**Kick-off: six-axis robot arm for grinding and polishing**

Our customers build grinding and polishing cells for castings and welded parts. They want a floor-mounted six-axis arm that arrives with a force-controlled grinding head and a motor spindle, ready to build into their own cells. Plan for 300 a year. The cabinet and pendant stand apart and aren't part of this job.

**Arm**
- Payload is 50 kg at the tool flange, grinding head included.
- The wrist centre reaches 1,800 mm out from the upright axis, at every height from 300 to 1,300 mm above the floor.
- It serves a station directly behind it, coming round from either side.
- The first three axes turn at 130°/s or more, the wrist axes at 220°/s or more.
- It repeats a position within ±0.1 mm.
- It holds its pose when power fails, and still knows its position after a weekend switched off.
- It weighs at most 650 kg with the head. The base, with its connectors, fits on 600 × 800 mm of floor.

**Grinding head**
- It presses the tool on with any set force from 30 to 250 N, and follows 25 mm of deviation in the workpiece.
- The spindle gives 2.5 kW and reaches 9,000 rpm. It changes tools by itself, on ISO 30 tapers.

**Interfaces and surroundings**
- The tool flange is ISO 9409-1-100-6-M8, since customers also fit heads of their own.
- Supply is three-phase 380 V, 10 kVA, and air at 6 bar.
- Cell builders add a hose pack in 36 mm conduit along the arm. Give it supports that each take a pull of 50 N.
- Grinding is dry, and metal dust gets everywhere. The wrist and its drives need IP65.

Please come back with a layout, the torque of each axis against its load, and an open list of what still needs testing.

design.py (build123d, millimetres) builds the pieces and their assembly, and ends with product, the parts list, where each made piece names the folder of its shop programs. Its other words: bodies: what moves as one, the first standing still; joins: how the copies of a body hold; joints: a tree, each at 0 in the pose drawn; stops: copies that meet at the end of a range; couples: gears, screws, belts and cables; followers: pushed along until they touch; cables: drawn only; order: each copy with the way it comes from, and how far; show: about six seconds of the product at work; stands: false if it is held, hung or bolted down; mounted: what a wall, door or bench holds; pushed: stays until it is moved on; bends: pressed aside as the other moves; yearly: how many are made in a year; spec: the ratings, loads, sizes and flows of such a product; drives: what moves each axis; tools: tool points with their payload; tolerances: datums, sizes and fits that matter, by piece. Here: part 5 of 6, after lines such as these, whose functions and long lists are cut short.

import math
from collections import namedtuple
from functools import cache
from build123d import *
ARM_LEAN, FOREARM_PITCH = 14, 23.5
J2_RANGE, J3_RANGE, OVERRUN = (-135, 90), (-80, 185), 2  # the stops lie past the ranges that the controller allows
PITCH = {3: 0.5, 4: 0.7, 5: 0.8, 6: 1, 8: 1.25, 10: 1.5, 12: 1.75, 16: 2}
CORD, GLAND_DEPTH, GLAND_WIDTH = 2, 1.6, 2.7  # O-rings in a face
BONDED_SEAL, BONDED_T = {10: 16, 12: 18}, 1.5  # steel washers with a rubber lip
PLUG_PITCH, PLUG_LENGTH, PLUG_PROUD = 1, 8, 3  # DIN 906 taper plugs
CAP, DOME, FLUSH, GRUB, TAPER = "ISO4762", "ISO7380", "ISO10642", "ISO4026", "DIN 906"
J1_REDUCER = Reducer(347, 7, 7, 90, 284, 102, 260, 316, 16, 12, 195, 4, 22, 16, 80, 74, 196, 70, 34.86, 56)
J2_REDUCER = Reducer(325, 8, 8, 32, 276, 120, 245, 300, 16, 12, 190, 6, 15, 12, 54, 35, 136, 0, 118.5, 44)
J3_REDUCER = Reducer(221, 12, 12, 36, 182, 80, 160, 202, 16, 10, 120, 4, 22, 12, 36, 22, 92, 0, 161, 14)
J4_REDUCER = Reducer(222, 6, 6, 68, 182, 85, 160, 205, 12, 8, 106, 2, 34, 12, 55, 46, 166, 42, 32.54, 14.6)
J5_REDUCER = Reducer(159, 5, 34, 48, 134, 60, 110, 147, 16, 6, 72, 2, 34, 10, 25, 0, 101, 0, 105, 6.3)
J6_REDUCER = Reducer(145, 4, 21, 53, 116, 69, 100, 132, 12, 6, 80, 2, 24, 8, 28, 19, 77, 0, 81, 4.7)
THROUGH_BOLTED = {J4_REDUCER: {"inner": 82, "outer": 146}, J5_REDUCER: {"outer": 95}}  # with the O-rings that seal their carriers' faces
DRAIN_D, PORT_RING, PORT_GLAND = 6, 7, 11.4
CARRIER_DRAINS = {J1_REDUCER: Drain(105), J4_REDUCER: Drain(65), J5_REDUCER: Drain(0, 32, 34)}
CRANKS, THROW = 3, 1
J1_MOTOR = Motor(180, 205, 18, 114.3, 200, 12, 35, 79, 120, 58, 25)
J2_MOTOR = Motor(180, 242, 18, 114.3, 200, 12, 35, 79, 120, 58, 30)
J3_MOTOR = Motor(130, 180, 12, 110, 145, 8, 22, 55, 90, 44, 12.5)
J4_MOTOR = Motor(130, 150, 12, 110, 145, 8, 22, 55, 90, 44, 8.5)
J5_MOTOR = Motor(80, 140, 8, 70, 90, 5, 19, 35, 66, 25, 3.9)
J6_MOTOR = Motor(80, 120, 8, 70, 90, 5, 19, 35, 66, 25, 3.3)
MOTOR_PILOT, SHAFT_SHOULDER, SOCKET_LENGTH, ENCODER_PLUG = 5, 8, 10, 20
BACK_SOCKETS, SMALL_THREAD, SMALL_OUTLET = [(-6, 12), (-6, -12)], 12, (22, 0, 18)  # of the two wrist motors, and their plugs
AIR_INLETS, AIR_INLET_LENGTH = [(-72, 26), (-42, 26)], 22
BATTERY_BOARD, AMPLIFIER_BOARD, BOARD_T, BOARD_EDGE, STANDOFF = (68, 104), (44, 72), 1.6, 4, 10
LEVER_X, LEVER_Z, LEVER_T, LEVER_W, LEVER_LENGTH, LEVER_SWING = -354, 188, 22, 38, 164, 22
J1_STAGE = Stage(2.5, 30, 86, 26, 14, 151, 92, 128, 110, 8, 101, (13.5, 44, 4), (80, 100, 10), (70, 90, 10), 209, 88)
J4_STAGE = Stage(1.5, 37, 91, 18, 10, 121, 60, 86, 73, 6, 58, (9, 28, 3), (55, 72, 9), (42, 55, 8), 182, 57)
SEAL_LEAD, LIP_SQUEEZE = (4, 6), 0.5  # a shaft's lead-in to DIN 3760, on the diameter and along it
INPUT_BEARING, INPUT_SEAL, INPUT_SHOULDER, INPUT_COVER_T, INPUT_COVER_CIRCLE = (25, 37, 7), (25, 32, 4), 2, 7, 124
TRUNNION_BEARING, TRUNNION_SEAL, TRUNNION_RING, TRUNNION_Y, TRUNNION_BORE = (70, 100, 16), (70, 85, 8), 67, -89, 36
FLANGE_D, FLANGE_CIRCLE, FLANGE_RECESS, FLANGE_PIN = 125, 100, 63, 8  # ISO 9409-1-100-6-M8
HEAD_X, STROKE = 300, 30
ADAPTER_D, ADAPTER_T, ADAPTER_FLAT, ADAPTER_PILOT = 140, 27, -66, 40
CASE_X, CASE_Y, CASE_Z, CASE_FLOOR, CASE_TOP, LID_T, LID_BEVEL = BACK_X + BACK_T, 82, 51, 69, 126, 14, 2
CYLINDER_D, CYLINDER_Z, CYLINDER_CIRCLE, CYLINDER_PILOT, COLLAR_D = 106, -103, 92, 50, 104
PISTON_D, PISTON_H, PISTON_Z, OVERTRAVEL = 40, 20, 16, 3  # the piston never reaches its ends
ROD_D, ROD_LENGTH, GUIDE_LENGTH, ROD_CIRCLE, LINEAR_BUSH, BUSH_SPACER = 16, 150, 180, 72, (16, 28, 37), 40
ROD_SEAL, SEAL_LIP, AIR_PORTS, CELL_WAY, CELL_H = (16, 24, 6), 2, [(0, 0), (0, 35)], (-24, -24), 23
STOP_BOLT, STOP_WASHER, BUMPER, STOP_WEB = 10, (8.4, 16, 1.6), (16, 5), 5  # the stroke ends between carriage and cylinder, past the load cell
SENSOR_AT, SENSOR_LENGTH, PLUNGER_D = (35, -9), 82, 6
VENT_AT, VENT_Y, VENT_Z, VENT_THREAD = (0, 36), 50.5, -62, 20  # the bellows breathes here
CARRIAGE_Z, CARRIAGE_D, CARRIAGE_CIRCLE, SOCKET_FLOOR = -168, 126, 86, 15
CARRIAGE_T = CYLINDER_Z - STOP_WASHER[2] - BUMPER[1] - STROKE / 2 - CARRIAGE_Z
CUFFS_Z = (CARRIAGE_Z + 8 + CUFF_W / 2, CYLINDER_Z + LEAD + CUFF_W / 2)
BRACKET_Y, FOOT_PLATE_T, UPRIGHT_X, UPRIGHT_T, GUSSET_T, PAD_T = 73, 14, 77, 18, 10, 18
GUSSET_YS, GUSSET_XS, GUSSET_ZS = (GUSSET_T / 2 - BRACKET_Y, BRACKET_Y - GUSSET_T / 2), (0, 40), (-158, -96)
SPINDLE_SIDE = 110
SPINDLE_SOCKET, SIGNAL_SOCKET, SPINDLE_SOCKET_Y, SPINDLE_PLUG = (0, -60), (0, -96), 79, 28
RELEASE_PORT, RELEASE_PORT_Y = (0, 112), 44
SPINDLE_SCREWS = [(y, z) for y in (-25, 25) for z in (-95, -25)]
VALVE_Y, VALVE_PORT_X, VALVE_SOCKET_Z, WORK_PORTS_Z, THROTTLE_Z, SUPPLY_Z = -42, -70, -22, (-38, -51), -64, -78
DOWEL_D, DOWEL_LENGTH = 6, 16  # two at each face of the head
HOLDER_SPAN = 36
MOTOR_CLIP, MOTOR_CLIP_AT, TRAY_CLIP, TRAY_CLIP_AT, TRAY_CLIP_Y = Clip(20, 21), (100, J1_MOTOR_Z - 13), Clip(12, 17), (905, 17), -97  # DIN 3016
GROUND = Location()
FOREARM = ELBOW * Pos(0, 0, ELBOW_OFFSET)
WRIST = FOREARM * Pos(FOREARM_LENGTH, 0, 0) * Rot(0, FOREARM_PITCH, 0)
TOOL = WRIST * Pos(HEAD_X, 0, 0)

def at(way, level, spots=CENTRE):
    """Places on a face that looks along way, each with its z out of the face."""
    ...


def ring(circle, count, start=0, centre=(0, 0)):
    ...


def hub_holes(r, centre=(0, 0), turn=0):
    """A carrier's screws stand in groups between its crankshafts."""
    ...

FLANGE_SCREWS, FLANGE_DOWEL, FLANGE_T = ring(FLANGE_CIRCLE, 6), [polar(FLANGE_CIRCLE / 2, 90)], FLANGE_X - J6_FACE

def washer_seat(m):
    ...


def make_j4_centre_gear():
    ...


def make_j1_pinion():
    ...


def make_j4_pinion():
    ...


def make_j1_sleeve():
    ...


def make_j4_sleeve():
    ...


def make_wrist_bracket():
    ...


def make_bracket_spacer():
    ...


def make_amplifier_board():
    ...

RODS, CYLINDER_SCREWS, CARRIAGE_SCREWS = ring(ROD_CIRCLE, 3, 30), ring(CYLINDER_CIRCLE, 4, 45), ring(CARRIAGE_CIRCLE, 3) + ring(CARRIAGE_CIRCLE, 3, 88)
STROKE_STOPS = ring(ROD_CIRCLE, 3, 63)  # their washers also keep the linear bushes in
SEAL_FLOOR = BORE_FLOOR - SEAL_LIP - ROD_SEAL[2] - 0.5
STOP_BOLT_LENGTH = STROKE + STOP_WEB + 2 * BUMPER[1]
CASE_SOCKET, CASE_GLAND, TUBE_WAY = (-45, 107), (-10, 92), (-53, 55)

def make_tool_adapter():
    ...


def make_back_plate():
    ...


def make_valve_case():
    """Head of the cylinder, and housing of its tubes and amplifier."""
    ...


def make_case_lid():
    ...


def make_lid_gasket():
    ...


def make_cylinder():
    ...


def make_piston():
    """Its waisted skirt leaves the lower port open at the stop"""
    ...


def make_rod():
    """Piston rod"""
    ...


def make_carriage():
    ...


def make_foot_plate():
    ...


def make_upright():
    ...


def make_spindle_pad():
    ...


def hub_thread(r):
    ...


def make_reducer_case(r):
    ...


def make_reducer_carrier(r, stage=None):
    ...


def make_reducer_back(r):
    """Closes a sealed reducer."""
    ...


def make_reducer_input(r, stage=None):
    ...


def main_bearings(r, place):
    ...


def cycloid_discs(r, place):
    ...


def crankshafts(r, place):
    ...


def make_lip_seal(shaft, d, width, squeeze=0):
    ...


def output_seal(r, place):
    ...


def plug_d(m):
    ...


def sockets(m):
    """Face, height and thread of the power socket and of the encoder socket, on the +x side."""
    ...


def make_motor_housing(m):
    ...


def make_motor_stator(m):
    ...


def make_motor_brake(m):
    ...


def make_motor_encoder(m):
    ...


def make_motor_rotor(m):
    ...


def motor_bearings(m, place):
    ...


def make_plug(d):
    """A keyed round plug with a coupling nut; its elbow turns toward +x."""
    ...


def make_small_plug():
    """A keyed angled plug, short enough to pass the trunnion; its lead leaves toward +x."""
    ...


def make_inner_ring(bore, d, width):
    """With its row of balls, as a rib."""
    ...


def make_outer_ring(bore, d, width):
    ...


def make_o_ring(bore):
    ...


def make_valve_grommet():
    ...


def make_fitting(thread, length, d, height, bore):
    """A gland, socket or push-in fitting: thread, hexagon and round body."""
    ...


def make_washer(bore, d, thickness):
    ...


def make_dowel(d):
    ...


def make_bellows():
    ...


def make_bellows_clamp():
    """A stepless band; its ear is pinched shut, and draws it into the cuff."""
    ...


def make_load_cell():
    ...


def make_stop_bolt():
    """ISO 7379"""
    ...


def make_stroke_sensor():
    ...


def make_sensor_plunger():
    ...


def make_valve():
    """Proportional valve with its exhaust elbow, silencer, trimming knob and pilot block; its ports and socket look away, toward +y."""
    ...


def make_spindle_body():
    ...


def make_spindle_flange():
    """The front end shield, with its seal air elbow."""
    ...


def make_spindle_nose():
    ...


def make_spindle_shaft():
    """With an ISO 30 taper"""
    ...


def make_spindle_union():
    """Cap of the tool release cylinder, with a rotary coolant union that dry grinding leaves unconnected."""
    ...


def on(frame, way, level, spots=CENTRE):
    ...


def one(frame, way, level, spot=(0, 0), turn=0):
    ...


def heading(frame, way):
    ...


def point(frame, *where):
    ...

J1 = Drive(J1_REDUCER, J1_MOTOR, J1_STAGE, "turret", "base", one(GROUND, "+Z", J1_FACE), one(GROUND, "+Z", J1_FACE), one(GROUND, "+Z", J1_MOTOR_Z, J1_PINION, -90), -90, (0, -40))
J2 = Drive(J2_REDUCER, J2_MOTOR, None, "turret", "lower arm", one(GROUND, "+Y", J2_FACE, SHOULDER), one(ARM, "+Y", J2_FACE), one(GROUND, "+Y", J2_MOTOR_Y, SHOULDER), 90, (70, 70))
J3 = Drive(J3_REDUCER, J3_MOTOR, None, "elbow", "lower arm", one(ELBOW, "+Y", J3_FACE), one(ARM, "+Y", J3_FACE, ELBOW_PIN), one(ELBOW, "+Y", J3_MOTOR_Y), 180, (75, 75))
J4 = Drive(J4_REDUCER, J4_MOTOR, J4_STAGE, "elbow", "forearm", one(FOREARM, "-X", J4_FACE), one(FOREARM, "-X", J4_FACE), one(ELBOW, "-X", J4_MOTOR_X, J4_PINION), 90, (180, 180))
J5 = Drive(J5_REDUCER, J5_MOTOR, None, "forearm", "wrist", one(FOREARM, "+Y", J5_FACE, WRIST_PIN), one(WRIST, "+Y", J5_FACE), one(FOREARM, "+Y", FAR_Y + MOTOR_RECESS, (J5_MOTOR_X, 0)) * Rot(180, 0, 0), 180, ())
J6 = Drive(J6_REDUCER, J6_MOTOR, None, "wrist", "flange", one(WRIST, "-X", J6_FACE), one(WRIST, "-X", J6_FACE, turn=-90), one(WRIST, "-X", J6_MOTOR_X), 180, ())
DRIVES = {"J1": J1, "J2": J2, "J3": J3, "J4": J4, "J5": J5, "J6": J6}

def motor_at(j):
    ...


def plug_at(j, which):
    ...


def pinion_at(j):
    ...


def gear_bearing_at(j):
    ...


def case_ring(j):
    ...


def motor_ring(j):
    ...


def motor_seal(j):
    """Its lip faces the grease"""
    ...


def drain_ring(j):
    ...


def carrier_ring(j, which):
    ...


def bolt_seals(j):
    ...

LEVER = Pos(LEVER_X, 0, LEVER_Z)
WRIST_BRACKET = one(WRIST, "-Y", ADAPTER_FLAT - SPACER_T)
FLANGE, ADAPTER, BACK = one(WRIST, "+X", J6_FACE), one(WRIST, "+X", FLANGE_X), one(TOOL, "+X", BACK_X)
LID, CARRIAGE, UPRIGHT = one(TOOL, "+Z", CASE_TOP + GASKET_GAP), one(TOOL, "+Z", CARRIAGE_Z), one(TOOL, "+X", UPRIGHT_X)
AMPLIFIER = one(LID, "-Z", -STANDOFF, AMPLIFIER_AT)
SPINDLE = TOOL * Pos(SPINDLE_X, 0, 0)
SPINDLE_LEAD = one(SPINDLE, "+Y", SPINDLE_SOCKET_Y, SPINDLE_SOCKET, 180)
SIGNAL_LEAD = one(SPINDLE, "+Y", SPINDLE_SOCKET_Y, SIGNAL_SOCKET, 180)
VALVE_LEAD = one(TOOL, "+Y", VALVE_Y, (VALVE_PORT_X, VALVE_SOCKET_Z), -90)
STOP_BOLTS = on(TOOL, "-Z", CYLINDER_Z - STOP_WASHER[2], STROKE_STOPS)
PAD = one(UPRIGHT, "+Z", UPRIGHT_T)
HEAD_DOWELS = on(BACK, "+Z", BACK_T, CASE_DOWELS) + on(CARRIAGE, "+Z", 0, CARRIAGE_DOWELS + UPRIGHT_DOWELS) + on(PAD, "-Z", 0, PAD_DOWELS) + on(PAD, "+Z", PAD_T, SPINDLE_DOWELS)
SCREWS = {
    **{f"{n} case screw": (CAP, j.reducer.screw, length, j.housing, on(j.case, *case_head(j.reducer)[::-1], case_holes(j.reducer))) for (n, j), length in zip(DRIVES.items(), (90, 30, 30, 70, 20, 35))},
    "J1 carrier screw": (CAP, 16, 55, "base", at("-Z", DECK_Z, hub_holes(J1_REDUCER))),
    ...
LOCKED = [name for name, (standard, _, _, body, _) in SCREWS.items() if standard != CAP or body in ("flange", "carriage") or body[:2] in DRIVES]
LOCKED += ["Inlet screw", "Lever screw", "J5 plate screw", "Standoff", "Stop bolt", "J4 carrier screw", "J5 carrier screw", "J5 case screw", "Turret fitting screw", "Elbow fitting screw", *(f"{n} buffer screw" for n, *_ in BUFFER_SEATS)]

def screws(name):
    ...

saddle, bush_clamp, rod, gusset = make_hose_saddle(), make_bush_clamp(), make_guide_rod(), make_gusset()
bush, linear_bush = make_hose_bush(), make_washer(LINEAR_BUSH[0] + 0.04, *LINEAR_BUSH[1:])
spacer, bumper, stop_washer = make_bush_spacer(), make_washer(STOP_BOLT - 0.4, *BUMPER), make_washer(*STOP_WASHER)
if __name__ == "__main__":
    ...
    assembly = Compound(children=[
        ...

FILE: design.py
        pinion_at(J1) * make_j1_pinion(),  # J1 pinion-1
        one(pinion_at(J1), "+Z", washer_seat(J1_MOTOR)) * make_washer(*J1_STAGE.washer),  # J1 pinion washer-1
        J1.carrier * make_j1_sleeve(),  # J1 sleeve-1
        one(J1.carrier, "+Z", GLAND_DEPTH / 2) * make_o_ring(J1_REDUCER.hollow),  # J1 sleeve O-ring-1
        drain_ring(J1),  # J1 drain O-ring-1
        gear_bearing_at(J1) * make_outer_ring(*J1_STAGE.bearing),  # J1 bearing outer ring-1
        gear_bearing_at(J1) * make_inner_ring(*J1_STAGE.bearing),  # J1 bearing inner ring-1
        one(gear_bearing_at(J1), "+Z", -1 - J1_STAGE.seal[2]) * make_lip_seal(*J1_STAGE.seal, LIP_SQUEEZE),  # J1 sleeve seal-1
        J2.case * make_reducer_case(J2_REDUCER),  # J2 reducer case-1
        J2.carrier * make_reducer_carrier(J2_REDUCER),  # J2 reducer carrier-1
        J2.case * make_reducer_input(J2_REDUCER),  # J2 reducer input-1
        output_seal(J2_REDUCER, J2.case),  # J2 reducer seal-1
        *main_bearings(J2_REDUCER, J2.case),  # J2 main bearing
        *cycloid_discs(J2_REDUCER, J2.carrier),  # J2 cycloid disc
        *crankshafts(J2_REDUCER, J2.carrier),  # J2 crankshaft
        motor_at(J2) * make_motor_housing(J2_MOTOR),  # J2 motor housing-1
        motor_at(J2) * make_motor_stator(J2_MOTOR),  # J2 motor stator-1
        motor_at(J2) * make_motor_brake(J2_MOTOR),  # J2 brake-1
        motor_at(J2) * make_motor_encoder(J2_MOTOR),  # J2 encoder-1
        J2.shaft * make_motor_rotor(J2_MOTOR),  # J2 motor rotor-1
        *motor_bearings(J2_MOTOR, J2.shaft),  # J2 motor bearing
        motor_seal(J2),  # J2 motor seal-1
        case_ring(J2),  # J2 case O-ring-1
        motor_ring(J2),  # J2 motor O-ring-1
        plug_at(J2, 0) * make_plug(plug_d(J2_MOTOR)),  # J2 power plug-1
        plug_at(J2, 1) * make_plug(ENCODER_PLUG),  # J2 encoder plug-1
        J3.case * make_reducer_case(J3_REDUCER),  # J3 reducer case-1
        J3.carrier * make_reducer_carrier(J3_REDUCER),  # J3 reducer carrier-1
        J3.case * make_reducer_input(J3_REDUCER),  # J3 reducer input-1
        output_seal(J3_REDUCER, J3.case),  # J3 reducer seal-1
        *main_bearings(J3_REDUCER, J3.case),  # J3 main bearing
        *cycloid_discs(J3_REDUCER, J3.carrier),  # J3 cycloid disc
        *crankshafts(J3_REDUCER, J3.carrier),  # J3 crankshaft
        motor_at(J3) * make_motor_housing(J3_MOTOR),  # J3 motor housing-1
        motor_at(J3) * make_motor_stator(J3_MOTOR),  # J3 motor stator-1
        motor_at(J3) * make_motor_brake(J3_MOTOR),  # J3 brake-1
        motor_at(J3) * make_motor_encoder(J3_MOTOR),  # J3 encoder-1
        J3.shaft * make_motor_rotor(J3_MOTOR),  # J3 motor rotor-1
        *motor_bearings(J3_MOTOR, J3.shaft),  # J3 motor bearing
        motor_seal(J3),  # J3 motor seal-1
        case_ring(J3),  # J3 case O-ring-1
        motor_ring(J3),  # J3 motor O-ring-1
        plug_at(J3, 0) * make_plug(plug_d(J3_MOTOR)),  # J3 power plug-1
        plug_at(J3, 1) * make_plug(ENCODER_PLUG),  # J3 encoder plug-1
        J4.case * make_reducer_case(J4_REDUCER),  # J4 reducer case-1
        J4.carrier * make_reducer_carrier(J4_REDUCER, J4_STAGE),  # J4 reducer carrier-1
        J4.case * make_reducer_input(J4_REDUCER, J4_STAGE),  # J4 reducer input-1
        output_seal(J4_REDUCER, J4.case),  # J4 reducer seal-1
        *main_bearings(J4_REDUCER, J4.case),  # J4 main bearing
        *cycloid_discs(J4_REDUCER, J4.carrier),  # J4 cycloid disc
        *crankshafts(J4_REDUCER, J4.carrier),  # J4 crankshaft
        motor_at(J4) * make_motor_housing(J4_MOTOR),  # J4 motor housing-1
        motor_at(J4) * make_motor_stator(J4_MOTOR),  # J4 motor stator-1
        motor_at(J4) * make_motor_brake(J4_MOTOR),  # J4 brake-1
        motor_at(J4) * make_motor_encoder(J4_MOTOR),  # J4 encoder-1
        J4.shaft * make_motor_rotor(J4_MOTOR),  # J4 motor rotor-1
        *motor_bearings(J4_MOTOR, J4.shaft),  # J4 motor bearing
        motor_seal(J4),  # J4 motor seal-1
        case_ring(J4),  # J4 case O-ring-1
        motor_ring(J4),  # J4 motor O-ring-1
        plug_at(J4, 0) * make_plug(plug_d(J4_MOTOR)),  # J4 power plug-1
        plug_at(J4, 1) * make_plug(ENCODER_PLUG),  # J4 encoder plug-1
        one(J4.case, "+Z", J4_STAGE.seat) * make_j4_centre_gear(),  # J4 centre gear-1
        pinion_at(J4) * make_j4_pinion(),  # J4 pinion-1
        one(pinion_at(J4), "+Z", washer_seat(J4_MOTOR)) * make_washer(*J4_STAGE.washer),  # J4 pinion washer-1
        J4.carrier * make_j4_sleeve(),  # J4 sleeve-1
        one(J4.carrier, "+Z", GLAND_DEPTH / 2) * make_o_ring(J4_REDUCER.hollow),  # J4 sleeve O-ring-1
        drain_ring(J4),  # J4 drain O-ring-1
        carrier_ring(J4, "inner"),  # J4 inner O-ring-1
        carrier_ring(J4, "outer"),  # J4 outer O-ring-1
        *bolt_seals(J4),  # J4 sealing washer
        gear_bearing_at(J4) * make_outer_ring(*J4_STAGE.bearing),  # J4 bearing outer ring-1
        gear_bearing_at(J4) * make_inner_ring(*J4_STAGE.bearing),  # J4 bearing inner ring-1
        one(gear_bearing_at(J4), "+Z", -1 - J4_STAGE.seal[2]) * make_lip_seal(*J4_STAGE.seal, LIP_SQUEEZE),  # J4 sleeve seal-1
        J5.case * make_reducer_case(J5_REDUCER),  # J5 reducer case-1
        J5.carrier * make_reducer_carrier(J5_REDUCER),  # J5 reducer carrier-1
        J5.case * make_reducer_input(J5_REDUCER),  # J5 reducer input-1
        output_seal(J5_REDUCER, J5.case),  # J5 reducer seal-1
        *main_bearings(J5_REDUCER, J5.case),  # J5 main bearing
        *cycloid_discs(J5_REDUCER, J5.carrier),  # J5 cycloid disc
        *crankshafts(J5_REDUCER, J5.carrier),  # J5 crankshaft
        motor_at(J5) * make_motor_housing(J5_MOTOR),  # J5 motor housing-1
        motor_at(J5) * make_motor_stator(J5_MOTOR),  # J5 motor stator-1
        motor_at(J5) * make_motor_brake(J5_MOTOR),  # J5 brake-1
        motor_at(J5) * make_motor_encoder(J5_MOTOR),  # J5 encoder-1
        J5.shaft * make_motor_rotor(J5_MOTOR),  # J5 motor rotor-1
        *motor_bearings(J5_MOTOR, J5.shaft),  # J5 motor bearing
        plug_at(J5, 0) * make_small_plug(),  # J5 power plug-1
        plug_at(J5, 1) * make_small_plug(),  # J5 encoder plug-1
        case_ring(J5),  # J5 case O-ring-1
        drain_ring(J5),  # J5 drain O-ring-1
        carrier_ring(J5, "outer"),  # J5 outer O-ring-1
        *bolt_seals(J5),  # J5 sealing washer
        J6.case * make_reducer_case(J6_REDUCER),  # J6 reducer case-1
        J6.carrier * make_reducer_carrier(J6_REDUCER),  # J6 reducer carrier-1
        J6.case * make_reducer_input(J6_REDUCER),  # J6 reducer input-1
        output_seal(J6_REDUCER, J6.case),  # J6 reducer seal-1
        *main_bearings(J6_REDUCER, J6.case),  # J6 main bearing
        *cycloid_discs(J6_REDUCER, J6.carrier),  # J6 cycloid disc
        *crankshafts(J6_REDUCER, J6.carrier),  # J6 crankshaft
        motor_at(J6) * make_motor_housing(J6_MOTOR),  # J6 motor housing-1
        motor_at(J6) * make_motor_stator(J6_MOTOR),  # J6 motor stator-1
        motor_at(J6) * make_motor_brake(J6_MOTOR),  # J6 brake-1
        motor_at(J6) * make_motor_encoder(J6_MOTOR),  # J6 encoder-1
        J6.shaft * make_motor_rotor(J6_MOTOR),  # J6 motor rotor-1
        *motor_bearings(J6_MOTOR, J6.shaft),  # J6 motor bearing
        J6.case * make_reducer_back(J6_REDUCER),  # J6 reducer back-1
        plug_at(J6, 0) * make_small_plug(),  # J6 power plug-1
        plug_at(J6, 1) * make_small_plug(),  # J6 encoder plug-1
        case_ring(J6),  # J6 case O-ring-1
        one(ADAPTER, "+Z", -8.5, FLANGE_DOWEL[0]) * make_dowel(FLANGE_PIN),  # Flange dowel-1
        *[place * Pos(0, 0, -DOWEL_LENGTH / 2) * make_dowel(DOWEL_D) for place in HEAD_DOWELS],  # Head dowel
        ADAPTER * make_tool_adapter(),  # Tool adapter-1
        one(WRIST, "-Y", ADAPTER_FLAT) * make_bracket_spacer(),  # Bracket spacer-1
        WRIST_BRACKET * make_wrist_bracket(),  # Wrist bracket-1
        BACK * make_back_plate(),  # Back plate-1
        TOOL * make_valve_case(),  # Valve case-1
        one(TOOL, "+Z", CASE_TOP) * make_lid_gasket(),  # Lid gasket-1
        one(TOOL, "+Z", CASE_Z, TUBE_WAY) * make_valve_grommet(),  # Valve grommet-1
        LID * make_case_lid(),  # Case lid-1
        AMPLIFIER * make_amplifier_board(),  # Amplifier board-1
        one(TOOL, "-Y", -CASE_Y, CASE_SOCKET) * make_fitting(12, 7, 15, 6, 5),  # Breather-1
        TOOL * make_valve(),  # Proportional valve-1
        *[place * make_fitting(5, 4, 10, 14, 2.5) for place in on(TOOL, "+Z", CASE_FLOOR, AIR_PORTS) + on(TOOL, "+Y", VALVE_Y, [(VALVE_PORT_X, z) for z in WORK_PORTS_Z])],  # Push-in fitting
        one(TOOL, "+Y", VALVE_Y, (VALVE_PORT_X, THROTTLE_Z)) * make_fitting(5, 4, 10, 18, 2.5),  # Seal air throttle-1
        one(TOOL, "+Y", VALVE_Y, (VALVE_PORT_X, SUPPLY_Z)) * make_fitting(10, 8, 13, 16, 6.1),  # Supply fitting-1
        VALVE_LEAD * make_small_plug(),  # Valve plug-1
        TOOL * make_cylinder(),  # Cylinder-1
        one(TOOL, "+Z", CASE_Z + GLAND_DEPTH / 2) * make_o_ring(CYLINDER_PILOT),  # Cylinder O-ring-1
        one(TOOL, "+Z", CASE_Z + GLAND_DEPTH / 2, AIR_PORTS[1]) * make_o_ring(PORT_RING),  # Port O-ring-1
        one(TOOL, "+Z", SEAL_FLOOR) * make_lip_seal(*ROD_SEAL, 1),  # Rod seal-1
        *[place * linear_bush for z in (0, LINEAR_BUSH[2] + BUSH_SPACER - 0.2) for place in on(TOOL, "+Z", CYLINDER_Z + z, RODS)],  # Linear bush
        *[place * spacer for place in on(TOOL, "+Z", CYLINDER_Z + LINEAR_BUSH[2], RODS)],  # Bush spacer
        *[place * stop_washer for place in on(TOOL, "-Z", CYLINDER_Z, STROKE_STOPS)],  # Stop washer
        *[place * make_stop_bolt() for place in STOP_BOLTS],  # Stop bolt, thread lock
        *[place * Pos(0, 0, z) * bumper for z in (0, STOP_BOLT_LENGTH - BUMPER[1]) for place in STOP_BOLTS],  # Stroke bumper
        one(TOOL, "-Z", CYLINDER_Z, SENSOR_AT) * make_stroke_sensor(),  # Stroke sensor-1
        one(CARRIAGE, "+Z", CARRIAGE_T, SENSOR_AT) * make_sensor_plunger(),  # Sensor plunger-1
        one(TOOL, "+Z", PISTON_Z) * make_piston(),  # Piston-1
        one(TOOL, "+Z", PISTON_Z + 8 + GLAND_WIDTH / 2) * make_o_ring(36.3),  # Piston O-ring-1
        one(TOOL, "+Z", PISTON_Z + 4 + GLAND_DEPTH / 2) * make_o_ring(8),  # Rod O-ring-1
        one(CARRIAGE, "+Z", SOCKET_FLOOR + CELL_H) * make_rod(),  # Rod-1
        *[place * rod for place in on(CARRIAGE, "+Z", SOCKET_FLOOR, RODS)],  # Guide rod
        one(CARRIAGE, "+Z", SOCKET_FLOOR) * make_load_cell(),  # Load cell-1
        CARRIAGE * make_carriage(),  # Carriage-1
        TOOL * make_bellows(),  # Bellows-1
        *[one(TOOL, "+Z", z) * make_bellows_clamp() for z in CUFFS_Z],  # Bellows clamp
        one(TOOL, "+Y", VENT_Y, (0, VENT_Z)) * make_fitting(VENT_THREAD, 7, 24, 12, 15),  # Bellows vent-1
        CARRIAGE * make_foot_plate(),  # Foot plate-1
        UPRIGHT * make_upright(),  # Upright-1
        *[one(CARRIAGE, "-Y", y + GUSSET_T / 2) * gusset for y in GUSSET_YS],  # Gusset
        PAD * make_spindle_pad(),  # Spindle pad-1
        SPINDLE * make_spindle_body(),  # Spindle body-1
        SPINDLE * make_spindle_flange(),  # Spindle flange-1
        SPINDLE * make_spindle_nose(),  # Spindle nose-1
        SPINDLE * make_spindle_union(),  # Spindle union-1
        SPINDLE_LEAD * make_plug(SPINDLE_PLUG),  # Spindle power plug-1
        SIGNAL_LEAD * make_small_plug(),  # Spindle signal plug-1
        one(SPINDLE, "+Y", RELEASE_PORT_Y, RELEASE_PORT) * make_fitting(10, 8, 13, 16, 6.1),  # Release fitting-1
        SPINDLE * make_spindle_shaft(),  # Spindle shaft-1
        *screws("J1 case screw"),  # J1 case screw
        *screws("J2 case screw"),  # J2 case screw
        *screws("J3 case screw"),  # J3 case screw
        *screws("J4 case screw"),  # J4 case screw
        *screws("J5 case screw"),  # J5 case screw, thread lock
        *screws("J6 case screw"),  # J6 case screw
        *screws("J1 carrier screw"),  # J1 carrier screw
        *screws("J2 carrier screw"),  # J2 carrier screw
        *screws("J3 carrier screw"),  # J3 carrier screw
        *screws("J4 carrier screw"),  # J4 carrier screw, thread lock
        *screws("J5 carrier screw"),  # J5 carrier screw, thread lock
        *screws("J6 carrier screw"),  # J6 carrier screw, thread lock
        *screws("J1 motor screw"),  # J1 motor screw
        *screws("J2 motor screw"),  # J2 motor screw
        *screws("J3 motor screw"),  # J3 motor screw
        *screws("J4 motor screw"),  # J4 motor screw
        *screws("J5 motor screw"),  # J5 motor screw
        *screws("J6 motor screw"),  # J6 motor screw
        *screws("J1 gear screw"),  # J1 gear screw, thread lock
        *screws("J4 gear screw"),  # J4 gear screw, thread lock
        *screws("J1 pinion screw"),  # J1 pinion screw, thread lock
        *screws("J4 pinion screw"),  # J4 pinion screw, thread lock
        *screws("J1 sleeve screw"),  # J1 sleeve screw
        *screws("J4 sleeve screw"),  # J4 sleeve screw
        *screws("Base clamp screw"),  # Base clamp screw, thread lock
        *screws("Turret clamp screw"),  # Turret clamp screw, thread lock
        *screws("Conduit bracket screw"),  # Conduit bracket screw
        *screws("Turret fitting screw"),  # Turret fitting screw, thread lock
        *screws("Arm fitting screw"),  # Arm fitting screw
        *screws("Elbow fitting screw"),  # Elbow fitting screw, thread lock
        *screws("Motor clip screw"),  # Motor clip screw, thread lock
        *screws("Wrist clip screw"),  # Wrist clip screw, thread lock
        *screws("J1 buffer screw"),  # J1 buffer screw, thread lock
        *screws("J2 buffer screw"),  # J2 buffer screw, thread lock
        *screws("J3 buffer screw"),  # J3 buffer screw, thread lock
        *screws("Floor cover screw"),  # Floor cover screw, thread lock
        *screws("Box screw"),  # Box screw
        *screws("Inlet screw"),  # Inlet screw, thread lock
        *screws("Earth screw"),  # Earth screw
        *screws("Harness bracket screw"),  # Harness bracket screw
        *screws("Forearm conduit screw"),  # Forearm conduit screw
        *screws("Flange conduit screw"),  # Flange conduit screw, thread lock
        *screws("J1 drain plug"),  # J1 drain plug, thread lock
        *screws("J4 drain plug"),  # J4 drain plug, thread lock
        *screws("J5 drain plug"),  # J5 drain plug, thread lock
        *screws("J5 grease plug"),  # J5 grease plug, thread lock
        *screws("Door screw"),  # Door screw, thread lock
        *screws("Battery board screw"),  # Battery board screw, thread lock
        *screws("Lever screw"),  # Lever screw, thread lock
        *screws("Stop block screw"),  # Stop block screw
        *screws("Turret grease plug"),  # Turret grease plug, thread lock
        *screws("Turret bracket screw"),  # Turret bracket screw, thread lock
        *screws("Tee saddle screw"),  # Tee saddle screw, thread lock
        *screws("Turret saddle screw"),  # Turret saddle screw, thread lock
        *screws("Arm saddle screw"),  # Arm saddle screw, thread lock
        *screws("Elbow saddle screw"),  # Elbow saddle screw, thread lock
        *screws("Turret holder screw"),  # Turret holder screw, thread lock
        *screws("Elbow holder screw"),  # Elbow holder screw, thread lock
        *screws("Flange holder screw"),  # Flange holder screw, thread lock
        *screws("Well cover screw"),  # Well cover screw, thread lock
        *screws("Bush clamp screw"),  # Bush clamp screw, thread lock
        *screws("Elbow grease plug"),  # Elbow grease plug, thread lock
        *screws("Elbow bracket screw"),  # Elbow bracket screw, thread lock
        *screws("J5 plate screw"),  # J5 plate screw, thread lock
        *screws("Input cover screw"),  # Input cover screw
        *screws("Head socket screw"),  # Head socket screw
        *screws("J5 rotor set screw"),  # J5 rotor set screw, thread lock
        *screws("J5 input set screw"),  # J5 input set screw, thread lock
        *screws("Cable cover screw"),  # Cable cover screw
        *screws("Belt cover screw"),  # Belt cover screw
        *screws("Trunnion screw"),  # Trunnion screw
        *screws("J6 plate screw"),  # J6 plate screw
        *screws("Tail screw"),  # Tail screw
        *screws("Adapter screw"),  # Adapter screw, thread lock
        *screws("Spacer screw"),  # Spacer screw, thread lock
        *screws("Back plate screw"),  # Back plate screw, thread lock
        *screws("Valve case screw"),  # Valve case screw, thread lock
        *screws("Valve screw"),  # Valve screw, thread lock
        *screws("Cylinder screw"),  # Cylinder screw, thread lock
        *screws("Air plug"),  # Air plug, thread lock
        *screws("Lid screw"),  # Lid screw, thread lock
        *screws("Amplifier screw"),  # Amplifier screw, thread lock
        *screws("Piston screw"),  # Piston screw, thread lock
        *screws("Rod screw"),  # Rod screw, thread lock
        *screws("Plunger screw"),  # Plunger screw, thread lock
        *screws("Foot plate screw"),  # Foot plate screw, thread lock
        *screws("Upright screw"),  # Upright screw, thread lock
        *screws("Gusset screw"),  # Gusset screw, thread lock
        *screws("Spindle screw"),  # Spindle screw, thread lock
    ])

# ================================================================ the product
RED, GREY, SILVER, STEEL, ZINC, BLACK, RUBBER = "#e4051e paint", "#929797 paint", "#999d9e paint", "steel", "zinc steel", "#303133 paint", "black rubber"
IRON, A356, AL, C45, GEAR_STEEL, DC01 = "ductile iron", "aluminium A356", "aluminium 6061-T6", "steel C45", "case-hardening steel 16MnCr5", "steel DC01"
MADE = {
    (IRON, GREY): ["Base"],
    (IRON, RED): ["Turret", "Lower arm"],
    (A356, GREY): ["Connector box"],
    (A356, RED): ["Elbow housing", "Forearm", "Wrist body", "Cable cover", "Belt cover"],
    (AL, RED): ["Motor cover"],
    (AL, "#4c4d4f paint"): ["Cap"],
    (AL, SILVER): ["Tool adapter", "Bracket spacer", "Back plate", "Valve case", "Case lid", "Foot plate", "Upright", "Gusset", "Spindle pad"],
    (AL, "aluminium"): ["J5 motor plate", "J5 input cover", "J6 motor plate", "Sleeve ring", "Cylinder", "Bush spacer", "Piston", "Carriage"],
    (C45, GREY): ["Stop block", "Stop lever"],
    ("alloy steel 42CrMo4", GREY): ["Stop pin"],
    (C45, "blackened steel"): ["Lever pin", "Tool flange"],
    (C45, STEEL): ["Trunnion", "J1 sleeve", "J4 sleeve"],
    (GEAR_STEEL, STEEL): ["J1 centre gear", "J4 centre gear", "J1 pinion", "J4 pinion"],
    ("hardened shaft steel", STEEL): ["Rod", "Guide rod"],
    (DC01, RED): ["Shoulder cover", "Elbow cover", "Bush clamp"],
    (DC01, GREY): ["Battery door", "Floor cover"],
    ("structural steel S355", ZINC): ["Tee bracket", "Turret bracket", "Elbow bracket", "Socket bracket", "Conduit bracket", "Harness bracket", "Wrist bracket"],  # the cold-forming grade S355MC, which bends on one thickness
    (DC01, ZINC): ["Hose saddle"],
    ("rubber NBR", RUBBER): ["Box gasket", "Door gasket", "Cable cover gasket", "Belt cover gasket", "Tail gasket", "Lid gasket"],
    ("PA6", "black plastic"): ["J1 buffer", "J2 buffer", "J3 buffer"],
    ("FR4", "green"): ["Battery board", "Amplifier board"],
}
REDUCER_PARTS = {"reducer case": 0.37, "reducer carrier": 0.37, "reducer input": 0.018, "reducer seal": 0.002, "main bearing": 0.034, "cycloid disc": 0.065, "crankshaft": 0.014}  # shares of its mass
MOTOR_PARTS = {"motor housing": 0.24, "motor stator": 0.38, "motor rotor": 0.22, "brake": 0.1, "encoder": 0.04, "motor bearing": 0.01}
PAINTED_OVER = ("Well cover screw", "Bush clamp screw", "Turret clamp screw", "Cable cover screw", "Belt cover screw", "Tail screw")
COUNT = {
    **{name: len(places) for name, (*_, places) in SCREWS.items()},
    **{f"{n} {part}": count for n in DRIVES for part, count in (("main bearing", 2), ("cycloid disc", 2), ("crankshaft", CRANKS), ("motor bearing", 2))},
    **dict.fromkeys(("J1 buffer", "J2 buffer", "Bush clamp", "Hose bush", "Air inlet", "Conduit clamp", "Gusset", "Motor lead clip", "Bellows clamp", "Conduit elbow", "Conduit flange"), 2),
    **dict.fromkeys(("Conduit holder", "Harness clamp", "Guide rod", "Bush spacer", "Stop washer", "Stop bolt"), 3),
    **{f"{n} sealing washer": len(hub_holes(j.reducer)) for n, j in DRIVES.items() if j.reducer in THROUGH_BOLTED},
    **{"Push-in fitting": 4, "Hose saddle": 5, "Linear bush": 6, "Stroke bumper": 6, "Standoff": 8, "Head dowel": len(HEAD_DOWELS)},
}

# Motor, brake, reducer, range from the axis's zero, angle as drawn, speed, and rated and peak torque at the joint.
Rating = namedtuple("Rating", "motor brake reducer range pose speed rated peak")
RATINGS = {
    "J1": Rating("5 kW 2000 rpm (3000 at most) 23.9 N m", 25, "hollow, size 200C", (-180, 180), 0, 170, 1840, 4900),
    "J2": Rating("5.5 kW 1500 rpm (3000 at most) 35 N m", 72, "size 320E", J2_RANGE, ARM_LEAN, 150, 3130, 7800),
    "J3": Rating("3 kW 3000 rpm (5000 at most) 9.8 N m", 16, "size 125N", J3_RANGE, FOREARM_PITCH - ARM_LEAN, 165, 1225, 3060),
    "J4": Rating("1.5 kW 3000 rpm (5000 at most) 4.9 N m", 9, "hollow, size 50C", (-360, 360), 0, 265, 300, 900),
    "J5": Rating("1 kW 3000 rpm (6000 at most) 3.2 N m", 3.8, "with input shaft and tapped back, size 42N", (-125, 125), -FOREARM_PITCH, 250, 265, 790),
    "J6": Rating("750 W 3000 rpm (6000 at most) 2.4 N m", 3.2, "sealed, size 20E", (-360, 360), 0, 340, 155, 410),
}


def titled(name):
    return name + ", thread lock" * (name in LOCKED)


def every(*names):
    """All copies of the pieces named."""
    return [copy for name in names for copy in ([name] if name.rpartition("-")[2].isdigit() else [f"{titled(name)}-{k + 1}" for k in range(COUNT.get(name, 1))])]


def threads(size, places, depth, male=False, pitch=None):
    return [{"male": male, "d": size, "pitch": pitch or PITCH[size], "from": point(p, 0, 0, 0), "to": point(p, 0, 0, -depth)} for p in places]


def bought(name, finish, material, grams, *thread_lists):
    return {"bought": name, "finish": finish, "material": material, "grams": round(grams, 1), **({"threads": sum(thread_lists, [])} if thread_lists else {})}


def fitting(name, finish, material, grams, size, length, pitch=1.5):
    return bought(name, finish, material, grams, threads(size, [GROUND], length, True, pitch))

def plug(kind, size, grams=None):
    return bought(f"keyed angled {kind} plug M{size}x1", "#77797a paint", "zinc", grams or 6 * size, threads(size, at("-Z", 0), SOCKET_LENGTH + 1, pitch=1))


def o_ring(bore):
    return {"bought": f"ORING {bore}x{CORD}", "material": "rubber FKM"}


def bearing(name, number, size, grams):
    return {f"{name} {side} ring": bought("sealed ball bearing {} {} x {} x {}".format(number, *size), STEEL, "bearing steel 100Cr6", grams / 2) for side in ("inner", "outer")}


def drive_pieces(n, j):
    r, m, s, rating = j.reducer, j.motor, j.stage, RATINGS[n]
    reducer = f"RV cycloidal reducer with angular contact main bearings, {rating.reducer}, {r.ratio}:1"
    motor = f"AC servo motor 400 V {rating.motor}, {m.side} flange, with absolute encoder, PTC thermal protector and 24 V brake {rating.brake} N m" + (", oil seal on the shaft" if j.plug_turns else "")
    tapped_parts = {
        "reducer carrier": ([] if r in THROUGH_BOLTED else threads(r.hub_screw, at("-Z", 0, hub_holes(r)), hub_thread(r))) + (threads(5, at("-Z", 0, ring(s.sleeve_circle, 4)), 13) if s else []),
        "reducer input": threads(s.screw, at("+Z", s.seat, ring(s.circle, 6)), 12) if s else [],
        "motor rotor": threads(m.screw, at("-Z", -m.shaft_length), 2.5 * m.screw),
        "reducer case": threads(4, at("+Z", r.length, ring(INPUT_COVER_CIRCLE, 6)), 11) * (j is J5),
    }
    pieces = {}
    for part, (face, height, size), kind, _ in zip(("motor housing", "encoder"), sockets(m), ("power", "encoder"), j.plug_turns):
        tapped_parts[part] = threads(size, at("-X", face, [(0, height)]), SOCKET_LENGTH, True, 1)
        pieces[f"{n} {kind} plug"] = plug(kind, size)
    if not j.plug_turns:
        tapped_parts["encoder"] = threads(SMALL_THREAD, at("-Z", m.length + m.cap_length, BACK_SOCKETS), SOCKET_LENGTH, True, 1)
        pieces.update({f"{n} {kind} plug": plug(kind, SMALL_THREAD, 25) for kind in ("power", "encoder")})
    for parts, name, finish, kg in ((REDUCER_PARTS, reducer, "#8d9191 paint", r.kg), (MOTOR_PARTS, motor, "#55575a paint", m.kg)):
        for part, share in parts.items():
            look = {"reducer case": finish, "motor housing": finish, "encoder": BLACK, "reducer seal": RUBBER, "motor stator": "copper"}.get(part, STEEL)
            pieces[f"{n} {part}"] = bought(name, look, "rubber FKM" if look == RUBBER else STEEL, 1000 * kg * share, *filter(None, [tapped_parts.get(part)]))
    if j.plug_turns:
        pieces[f"{n} motor seal"] = bought(motor, RUBBER, "rubber FKM", m.shaft / 4)
        pieces[f"{n} motor O-ring"] = o_ring(math.ceil(m.spigot))
    if j is J6:
        pieces[f"{n} reducer back"] = bought(reducer, STEEL, STEEL, 24 * r.kg)
    pieces[f"{n} case O-ring"] = o_ring(r.spigot)
    if r in CARRIER_DRAINS:
        pieces[f"{n} drain O-ring"] = o_ring(CARRIER_DRAINS[r].ring)
    if r in THROUGH_BOLTED:
        pieces.update({f"{n} {which} O-ring": o_ring(bore) for which, bore in THROUGH_BOLTED[r].items()})
        pieces[f"{n} sealing washer"] = bought(f"bonded sealing washer M{r.hub_screw} x {BONDED_SEAL[r.hub_screw]} x {BONDED_T}, steel with FKM lip", ZINC, STEEL, 1.5)
    if s:
        pieces[f"{n} sleeve O-ring"] = o_ring(r.hollow)
        pieces[f"{n} sleeve seal"] = bought("radial shaft seal {} x {} x {}".format(*s.seal), RUBBER, "rubber FKM", s.seal[0] / 2)
        pieces[f"{n} pinion washer"] = bought("washer DIN 440 R {} x {} x {}".format(*s.washer), ZINC, STEEL, s.washer[1] ** 2 * s.washer[2] / 180)
    return pieces


SPINDLE_NAME = "motor spindle 3 kW 380 V 10000 rpm, air-cooled, ISO 30, air tool release with clamp sensors, seal air, PTC thermal protector"
SPINDLE_THREADS = (
    threads(8, at("-X", -SPINDLE_SIDE / 2, SPINDLE_SCREWS), 15),
    threads(SPINDLE_PLUG - 8, at("-Y", SPINDLE_SOCKET_Y, [SPINDLE_SOCKET]), SOCKET_LENGTH, True, 1),
    threads(10, at("+Y", RELEASE_PORT_Y, [RELEASE_PORT]), 9, pitch=1),
    threads(SMALL_THREAD, at("-Y", SPINDLE_SOCKET_Y, [SIGNAL_SOCKET]), SOCKET_LENGTH, True, 1),
)
VALVE_THREADS = (
    threads(5, at("+Y", VALVE_Y, [(VALVE_PORT_X, z) for z in (*WORK_PORTS_Z, THROTTLE_Z)]), 6),
    threads(10, at("+Y", VALVE_Y, [(VALVE_PORT_X, SUPPLY_Z)]), 10, pitch=1),
    threads(SMALL_THREAD, at("-Y", VALVE_Y, [(VALVE_PORT_X, VALVE_SOCKET_Z)]), SOCKET_LENGTH, True, 1),
)
SENSOR_NAME = "inductive position sensor 5 V, 36 mm stroke, M12x1"
HEAD_CONNECTOR_NAME = "heavy-duty connector with hood, size 10B, IP65, keyed, 500 V, modules for 3 x 16 A, 12 x 10 A and two 6 mm air tubes"
PIECES = {
    **{name: {"folder": name.lower().replace(" ", "_"), "material": material, "finish": finish} for (material, finish), names in MADE.items() for name in names},
    **{titled(name): {"bought": f"{standard} M{size}x{length}", **({"finish": RED} if name in PAINTED_OVER else {"finish": ZINC} if standard == DOME else {})} for name, (standard, size, length, *_) in SCREWS.items() if standard != TAPER},
    **{titled(name): fitting(f"taper screw plug {TAPER} M{size}x{PLUG_PITCH}", ZINC, STEEL, size**2 / 25, size, length - PLUG_PROUD, PLUG_PITCH) for name, (standard, size, length, *_) in SCREWS.items() if standard == TAPER},
    **{name: piece for n, j in DRIVES.items() for name, piece in drive_pieces(n, j).items()},
    **bearing("J1 bearing", 6816, J1_STAGE.bearing, 150),
    **bearing("J4 bearing", 6811, J4_STAGE.bearing, 83),
    **bearing("J5 bearing", 6914, TRUNNION_BEARING, 340),
    **bearing("Input bearing", 6805, INPUT_BEARING, 22),
    "Input seal": bought("radial shaft seal {} x {} x {}".format(*INPUT_SEAL), RUBBER, "rubber FKM", 2),
    "Input cover O-ring": o_ring(J5_REDUCER.carrier + 3),
    "Trunnion seal": bought("radial shaft seal {} x {} x {}, with dust lip".format(*TRUNNION_SEAL), RUBBER, "rubber FKM", 25),
    "Trunnion O-ring": o_ring(TRUNNION_RING),
    "Lead seal": bought("split rubber press seal 36 x 16, IP67, for two leads", RUBBER, "rubber NBR", 30),
    "Power connector": bought("heavy-duty bulkhead connector, size 16B, keyed, 500 V, 6 x 40 A, 20 x 16 A and 12 x 10 A", "#7d8182 paint", "aluminium", 280),
    "Signal connector": bought("heavy-duty bulkhead connector, size 10B, keyed, 42 contacts", "#7d8182 paint", "aluminium", 190),
    "Tool connector": bought("heavy-duty bulkhead connector, size 6B, keyed, 500 V, 6 x 16 A and 12 x 10 A", "#7d8182 paint", "aluminium", 160),
    "Head socket": bought(HEAD_CONNECTOR_NAME, "#7d8182 paint", "aluminium", 210),
    "Head plug": bought(HEAD_CONNECTOR_NAME, "#7d8182 paint", "aluminium", 290),
    "Conduit clamp": bought("pipe clamp DIN 3015, group 4, 28 mm", "black plastic", "PA6", 40),
    "Earth lug": bought("ring terminal M6 for 6 mm2 earth wire", ZINC, "copper", 3),
    "Earth washer": bought("serrated lock washer DIN 6798 A 6.4", ZINC, "spring steel", 0.4),
    "Air inlet": fitting("bulkhead push-in air union M12x1.5 for 6 mm tube", "chrome", "brass", 24, 12, AIR_INLET_LENGTH),
    **dict.fromkeys(("Release fitting", "Supply fitting"), fitting("push-in air fitting M10x1 for 6 mm tube", "chrome", "brass", 10, 10, 8, 1)),
    "Seal air throttle": fitting("push-in air fitting M5 with fixed throttle, for 4 mm tube", "chrome", "brass", 5, 5, 4, PITCH[5]),
    "Harness grommet": bought("split guide grommet 32 x 36 x 27", "black plastic", "acetal (POM)", 13),
    "Bulkhead seal": bought("split push-in cable grommet 70 x 22, IP66, with strain relief, one hole for each of 8 leads", RUBBER, "rubber NBR", 160),
    "Conduit elbow": bought("split flanged 45 degree fitting for corrugated conduit NW 36, with strain relief insert", "black plastic", "PA6", 100),
    "Conduit flange": bought("split flanged straight fitting for corrugated conduit NW 36, with strain relief insert", "black plastic", "PA6", 60),
    **{f"{name} lead clip": bought(f"rubber-lined clip DIN 3016, {c.bore} x 15, for M6", ZINC, STEEL, c.bore) for name, c in (("Motor", MOTOR_CLIP), ("Wrist", TRAY_CLIP))},
    "Valve grommet": bought("rubber grommet 20 x 26 x 16 with three 4 mm holes", RUBBER, "rubber NBR", 5),
    "Push-in fitting": fitting("push-in air fitting M5 for 4 mm tube", "chrome", "brass", 4, 5, 4, PITCH[5]),
    "Breather": fitting("breather vent M12x1.5", STEEL, "stainless steel 304", 10, 12, 7),
    "Cable gland": fitting("cable gland M16x1.5", "black plastic", "PA6", 8, 16, 8),
    "User socket": fitting("round panel socket M32x1.5, 12 poles", ZINC, "zinc", 90, 32, 12),  # wired with the user's hose pack, which is left off
    "Socket nut": bought("lock nut M32x1.5", ZINC, "brass", 14, threads(32, at("-Z", 0), 5, pitch=1.5)),
    titled("Standoff"): bought("hexagon spacer M3x10, male and female", "brass", "brass", 2, threads(3, [GROUND], 3, True), threads(3, at("+Z", STANDOFF), 6)),
    "Conduit holder": bought("conduit holder NW 29 with M5 inserts", "#b4b7b8 plastic", "PA6", 55, threads(5, at("-Z", 0, ring(HOLDER_SPAN, 2)), 10)),
    "Harness clamp": bought("rubber-lined screw clamp 25 to 30 mm, M6 foot", ZINC, STEEL, 70, threads(6, at("-Z", 0), 12)),
    "Hose bush": bought("rubber hose bush 36 x 53 x 53", RUBBER, "rubber NBR", 75),
    **{name: bought(f"toothed pulley HTD 36-5M-20 {kind} flanges, bore 19 with keyway", "aluminium", "aluminium", 145, threads(5, at("-Y", J5_MOTOR.shaft / 2, [(0, 11)]), 17)) for name, kind in (("Pulley", "with"), ("Plain pulley", "without"))},
    "Belt": bought("toothed belt HTD 700-5M-20", RUBBER, "rubber CR", 55),
    "Flange dowel": {"bought": "ISO2338 8x16"},
    "Head dowel": {"bought": f"ISO2338 {DOWEL_D}x{DOWEL_LENGTH}"},
    "Proportional valve": bought("proportional 5/3 air valve 24 V 10 W, differential command input, two supply ports", SILVER, "aluminium", 520, *VALVE_THREADS),
    **dict.fromkeys(("Valve plug", "Spindle signal plug"), plug("signal", SMALL_THREAD, 25)),
    "Cylinder O-ring": o_ring(CYLINDER_PILOT),
    "Port O-ring": o_ring(PORT_RING),
    "Rod O-ring": o_ring(8),
    "Piston O-ring": o_ring(36.3),
    "Rod seal": bought("pneumatic rod seal 16 x 24 x 6", RUBBER, "rubber NBR", 2),
    "Linear bush": bought("linear ball bush LM16 16 x 28 x 37, unsealed", STEEL, "bearing steel 100Cr6", 69),  # the blind guide bores breathe into the bellows between its ball rows; drawn as a plain sleeve
    titled("Stop bolt"): bought(f"shoulder screw ISO 7379 {STOP_BOLT} x {STOP_BOLT_LENGTH}, M8", STEEL, STEEL, 42, threads(8, [GROUND], 13, True)),
    "Stop washer": {"bought": "ISO7089 M8"},
    "Stroke bumper": bought("polyurethane bumper ring 10 x 16 x 5, 90 Shore A", RUBBER, "TPU", 1),
    "Stroke sensor": bought(SENSOR_NAME, STEEL, "stainless steel 304", 35, threads(12, [GROUND], 10, True, 1)),
    "Sensor plunger": bought(SENSOR_NAME, STEEL, "stainless steel 304", 13, threads(4, at("-Z", 0), 8)),
    "Load cell": bought("tension and compression load cell 1 kN, M8", STEEL, "stainless steel 304", 110, threads(8, at("-Z", 0), 13), threads(8, at("-Z", CELL_H), 12, True)),
    "Bellows": bought("dipped rubber bellows 104 x 122 x 67, wall 0.6, beaded cuffs, 0.06 N/mm", "#3c3d3f rubber", "rubber CR", 45),
    "Bellows clamp": bought("stepless ear clamp 107 x 7 x 0.6", STEEL, "stainless steel 304", 12),
    "Bellows vent": fitting("filter breather M20x1.5, bore 15, splash-proof", STEEL, "stainless steel 304", 28, VENT_THREAD, 7),
    "Spindle power plug": plug("power", SPINDLE_PLUG - 8),
    "Spindle body": bought(SPINDLE_NAME, "#4a4b4d paint", "aluminium", 7200, *SPINDLE_THREADS),
    "Spindle flange": bought(SPINDLE_NAME, "aluminium", "aluminium", 600),
    "Spindle nose": bought(SPINDLE_NAME, "#4a4b4d paint", STEEL, 3000),
    "Spindle shaft": bought(SPINDLE_NAME, STEEL, STEEL, 4200),
    "Spindle union": bought(SPINDLE_NAME, "aluminium", "aluminium", 400),
}

BODIES = {
    "base": every("Base", "Sleeve ring", "J1 buffer"),
    "stop lever": every("Stop lever"),
    "turret": every("Turret", "Stop block", "Stop pin", "Tee bracket", "Turret bracket", "Hose saddle-1", "Hose saddle-2", "Conduit holder-1", "Harness clamp-3", "Conduit bracket", "Conduit elbow-1", "Motor lead clip"),
    "lower arm": every("Lower arm", "Shoulder cover", "Elbow cover", "Bush clamp", "Hose bush", "J2 buffer", "J3 buffer", "Hose saddle-3", "Hose saddle-4", "Conduit elbow-2", "Conduit flange-1"),
    "elbow": every("Elbow housing", "Elbow bracket", "Socket bracket", "User socket", "Socket nut", "Hose saddle-5", "Conduit holder-2", "Harness bracket", "Conduit flange-2"),
    "forearm": every("Forearm", "Cable cover", "Cap", "Belt cover", "J5 motor plate", "Belt", "J5 bearing outer ring", "Cable cover gasket", "Belt cover gasket", "Harness grommet", "Bulkhead seal")
    + every("J5 input cover", "Input cover O-ring", "Input bearing outer ring", "Input seal", "Head socket", "Head plug", "Conduit clamp-1", "Trunnion seal", "Wrist lead clip"),
    "wrist": every("Wrist body", "Trunnion", "Motor cover", "Tail gasket", "J6 motor plate", "J5 bearing inner ring", "Trunnion O-ring", "Lead seal"),
    "flange": every("Tool flange", "Flange dowel", "Tool adapter", "Bracket spacer", "Wrist bracket", "Conduit holder-3", "Back plate", "Valve case", "Case lid", "Amplifier board", "Breather", "Lid gasket", "Valve grommet")
    + every("Proportional valve", "Push-in fitting", "Cylinder", "Cylinder O-ring", "Port O-ring", "Rod seal", "Linear bush", "Bush spacer", "Cable gland", *every("Standoff")[4:])
    + every("Stop washer", "Stop bolt", "Stroke bumper", "Stroke sensor", "Seal air throttle", "Supply fitting", "Valve plug", "Conduit clamp-2", "Bellows clamp-2", "Bellows vent", *every("Head dowel")[:2]),
    "carriage": every("Carriage", "Piston", "Piston O-ring", "Rod O-ring", "Rod", "Load cell", "Bellows", "Foot plate", "Upright", "Gusset", "Spindle pad", "Spindle body", "Spindle flange", "Spindle nose", "Spindle union", "Spindle power plug", "Release fitting")
    + every("Guide rod", "Sensor plunger", "Spindle signal plug", "Bellows clamp-1", *every("Head dowel")[2:]),
    "spindle": every("Spindle shaft"),
    "J5 rotor": ["Pulley-1"],
    "J5 input": ["Plain pulley-1", "Input bearing inner ring-1"],
}
for n, j in DRIVES.items():
    geared = f"{n} input" if j.stage or j is J5 else f"{n} rotor"
    for body, parts in (
        (j.housing, ["reducer case", "reducer back", "reducer seal", "main bearing", "motor housing", "motor stator", "brake", "encoder", "motor bearing", "motor seal", "power plug", "encoder plug", "motor O-ring", "case O-ring", "sleeve seal"]),
        (j.output, ["reducer carrier", "cycloid disc", "crankshaft", "sleeve", "sleeve O-ring", "drain O-ring", "inner O-ring", "outer O-ring", "sealing washer"]),  # the cranks also spin, and swing the discs
        (geared, ["reducer input", "centre gear"]),
        (f"{n} rotor", ["motor rotor", "pinion", "pinion washer"]),
        *([(j.housing, ["bearing outer ring"]), (geared, ["bearing inner ring"])] if j.stage else []),
    ):
        BODIES.setdefault(body, []).extend(every(*(f"{n} {part}" for part in parts if f"{n} {part}" in PIECES)))
for name, (*_, body, _) in SCREWS.items():
    BODIES[body] += every(name)


def hinge(name, parent, child, frame, way="+Z", **more):
    return {"name": name, "type": "hinge", "on": parent, "moves": child, "at": point(frame, 0, 0, 0), "axis": heading(frame, way), **more}


LINKS = ["base", "turret", "lower arm", "elbow", "forearm", "wrist", "flange"]
JOINTS = [
    *(hinge(n, parent, child, j.case, "+Z" if j is J1 else "-Z", range=[end - RATINGS[n].pose for end in RATINGS[n].range]) for (n, j), parent, child in zip(DRIVES.items(), LINKS, LINKS[1:])),
    *(hinge(f"{n} input", DRIVES[n].housing, f"{n} input", DRIVES[n].case) for n in ("J1", "J4", "J5")),
    *(hinge(f"{n} rotor", j.housing, f"{n} rotor", j.shaft) for n, j in DRIVES.items()),
    hinge("stop lever", "base", "stop lever", LEVER, range=[-LEVER_SWING, LEVER_SWING]),
    {"name": "stroke", "type": "slide", "on": "flange", "moves": "carriage", "at": point(TOOL, 0, 0, 0), "axis": [0, 0, -1], "range": [-STROKE / 2, STROKE / 2]},
    hinge("spindle", "carriage", "spindle", SPINDLE),
]
COUPLES = [
    *({"follows": f"{n} input" if f"{n} input" in BODIES else f"{n} rotor", "drive": n, "ratio": way * j.reducer.ratio, "between": [f"{n} reducer input-1", f"{n} reducer carrier-1"], "unit": True} for (n, j), way in zip(DRIVES.items(), (-1, -1, 1, -1, -1, -1))),
    *({"follows": f"{n} rotor", "drive": f"{n} input", "ratio": -s.wheel / s.pinion, "between": [f"{n} pinion-1", f"{n} centre gear-1"]} for n, s in (("J1", J1_STAGE), ("J4", J4_STAGE))),
    {"follows": "J5 rotor", "drive": "J5 input", "between": ["Pulley-1", "Plain pulley-1"], "belt": "Belt-1"},
]
JOINS = [
    *([f"{n} bearing inner ring-1", f"{seat}-1", "press"] for n, seat in (("J1", "J1 reducer input"), ("J4", "J4 reducer input"), ("J5", "Trunnion"), ("Input", "J5 reducer input"))),
    *([f"{piece}-1", f"{seat}-1", "press"] for piece, seat in (("J1 sleeve seal", "Turret"), ("J4 sleeve seal", "Elbow housing"), ("Sleeve ring", "J1 sleeve"), ("Cap", "Cable cover"), ("Flange dowel", "Tool flange"), ("Input seal", "J5 input cover"), ("Bellows", "Carriage"))),
    *([f"{piece}-1", f"{seat}-1", "press"] for piece, seat in (("Trunnion seal", "Forearm"), ("Lead seal", "Trunnion"), ("Harness grommet", "J4 sleeve"), ("Valve grommet", "Valve case"))),
    *([f"{piece}-1", f"{seat}-1", "press"] for piece, seat in (("Stop pin", "Stop block"), ("Bulkhead seal", "Forearm"))),
    *([band, collar, "clamp"] for band, collar in zip(every("Bellows clamp"), ("Bellows-1", "Cylinder-1"))),
    *([dowel, f"{seat}-1", "press"] for dowel, seat in zip(every("Head dowel"), 2 * ["Back plate"] + 4 * ["Foot plate"] + 4 * ["Spindle pad"])),
    *([bumper, bolt, "press"] for bumper, bolt in zip(every("Stroke bumper"), 2 * every("Stop bolt"))),
    *([rod, "Carriage-1", "glue"] for rod in every("Guide rod")),
]


# ---------------------------------------------------------------- order of assembly
def first(*names):
    return {"put": every(*names)}


def put(frame, way, travel, *names):
    return {"put": [c for name in names for c in ([name] if name[0] == "@" else every(name))], "from": heading(frame, way), "travel": travel}


def threaded_in(frame, copy, *moves):
    return {"put": [copy], "path": [heading(frame, move) for move in moves]}


def drive_in(*names):
    """One step for each four neighbours that are driven from the same side."""
    steps = {}
    for name in names:
        _, _, length, _, places = SCREWS[name]
        for k, (copy, place) in enumerate(zip(every(name), places)):
            steps.setdefault((name, k // 4, *heading(place, "+Z")), put(place, "+Z", length + 25))["put"].append(copy)
    return list(steps.values())


def group(name, frame, way, travel, *steps):
    """Built aside, then put on as one."""
    return {"group": name, "steps": list(steps)}, put(frame, way, travel, "@" + name)


def reducer(n):
    return [f"{n} {part}" for part in REDUCER_PARTS]


def motor(n):
    return [f"{n} {part}" for part in (*MOTOR_PARTS, "motor seal") if f"{n} {part}" in PIECES]


def fit_gear(n):
    return put(DRIVES[n].case, "+Z", 100, f"{n} centre gear"), *drive_in(f"{n} gear screw"), put(DRIVES[n].case, "+Z", 60, f"{n} bearing outer ring", f"{n} bearing inner ring")


def fit_sleeve(n):
    return first(*reducer(n)), put(DRIVES[n].case, "-Z", 20, f"{n} sleeve O-ring", f"{n} drain O-ring"), put(DRIVES[n].case, "-Z", 240, f"{n} sleeve"), *drive_in(f"{n} sleeve screw")


def fit_gear_seats(n):
    return [put(DRIVES[n].case, "-Z", 150, f"{n} {part}") for part in ("sleeve seal", "case O-ring")]


def fit_motor(n):
    j = DRIVES[n]
    steps = [put(j.shaft, "+Z", 130, *motor(n))]
    if j.stage:
        steps = group(f"{n} motor", j.shaft, "+Z", 130, first(*motor(n)), put(j.shaft, "-Z", 90, f"{n} pinion"), put(j.shaft, "-Z", 50, f"{n} pinion washer"), *drive_in(f"{n} pinion screw"))
    return put(j.shaft, "+Z", 40, f"{n} motor O-ring"), *steps, *drive_in(f"{n} motor screw"), *(put(motor_at(j), "+X", 30, f"{n} {kind} plug") for kind in ("power", "encoder"))


def fit_board(frame, board, standoffs, screw):
    return put(frame, "+Z", 20, *standoffs), put(frame, "+Z", 20, board), *drive_in(screw)


FOREARM_STEPS = [
    *fit_sleeve("J4"),
    put(FOREARM, "+X", 20, "J4 inner O-ring", "J4 outer O-ring"),
    put(FOREARM, "+X", 40, "Forearm"),
    put(FOREARM, "-X", 120, "J4 sealing washer"),
    *drive_in("J4 carrier screw", "J4 drain plug"),
    *fit_gear("J4"),
]
WRIST_STEPS = [
    first("Wrist body"),
    *group("J6 motor", WRIST, "+X", 200, first("J6 motor plate"), put(WRIST, "-X", 50, *motor("J6")), *drive_in("J6 motor screw")),
    *drive_in("J6 plate screw"),
    put(WRIST, "+X", 30, "J6 case O-ring"),
    put(WRIST, "+X", 60, *reducer("J6"), "J6 reducer back"),
    *drive_in("J6 case screw"),
    *group("tool flange", WRIST, "+X", 30, first("Tool flange"), put(WRIST, "+X", 30, "Flange dowel")),
    put(WRIST, "-X", 30, "J6 power plug", "J6 encoder plug"),
    put(WRIST, "-X", 40, "Tail gasket"),
    put(WRIST, "-X", 40, "Motor cover"),
    *drive_in("J6 carrier screw", "Tail screw", "J5 drain plug"),
]
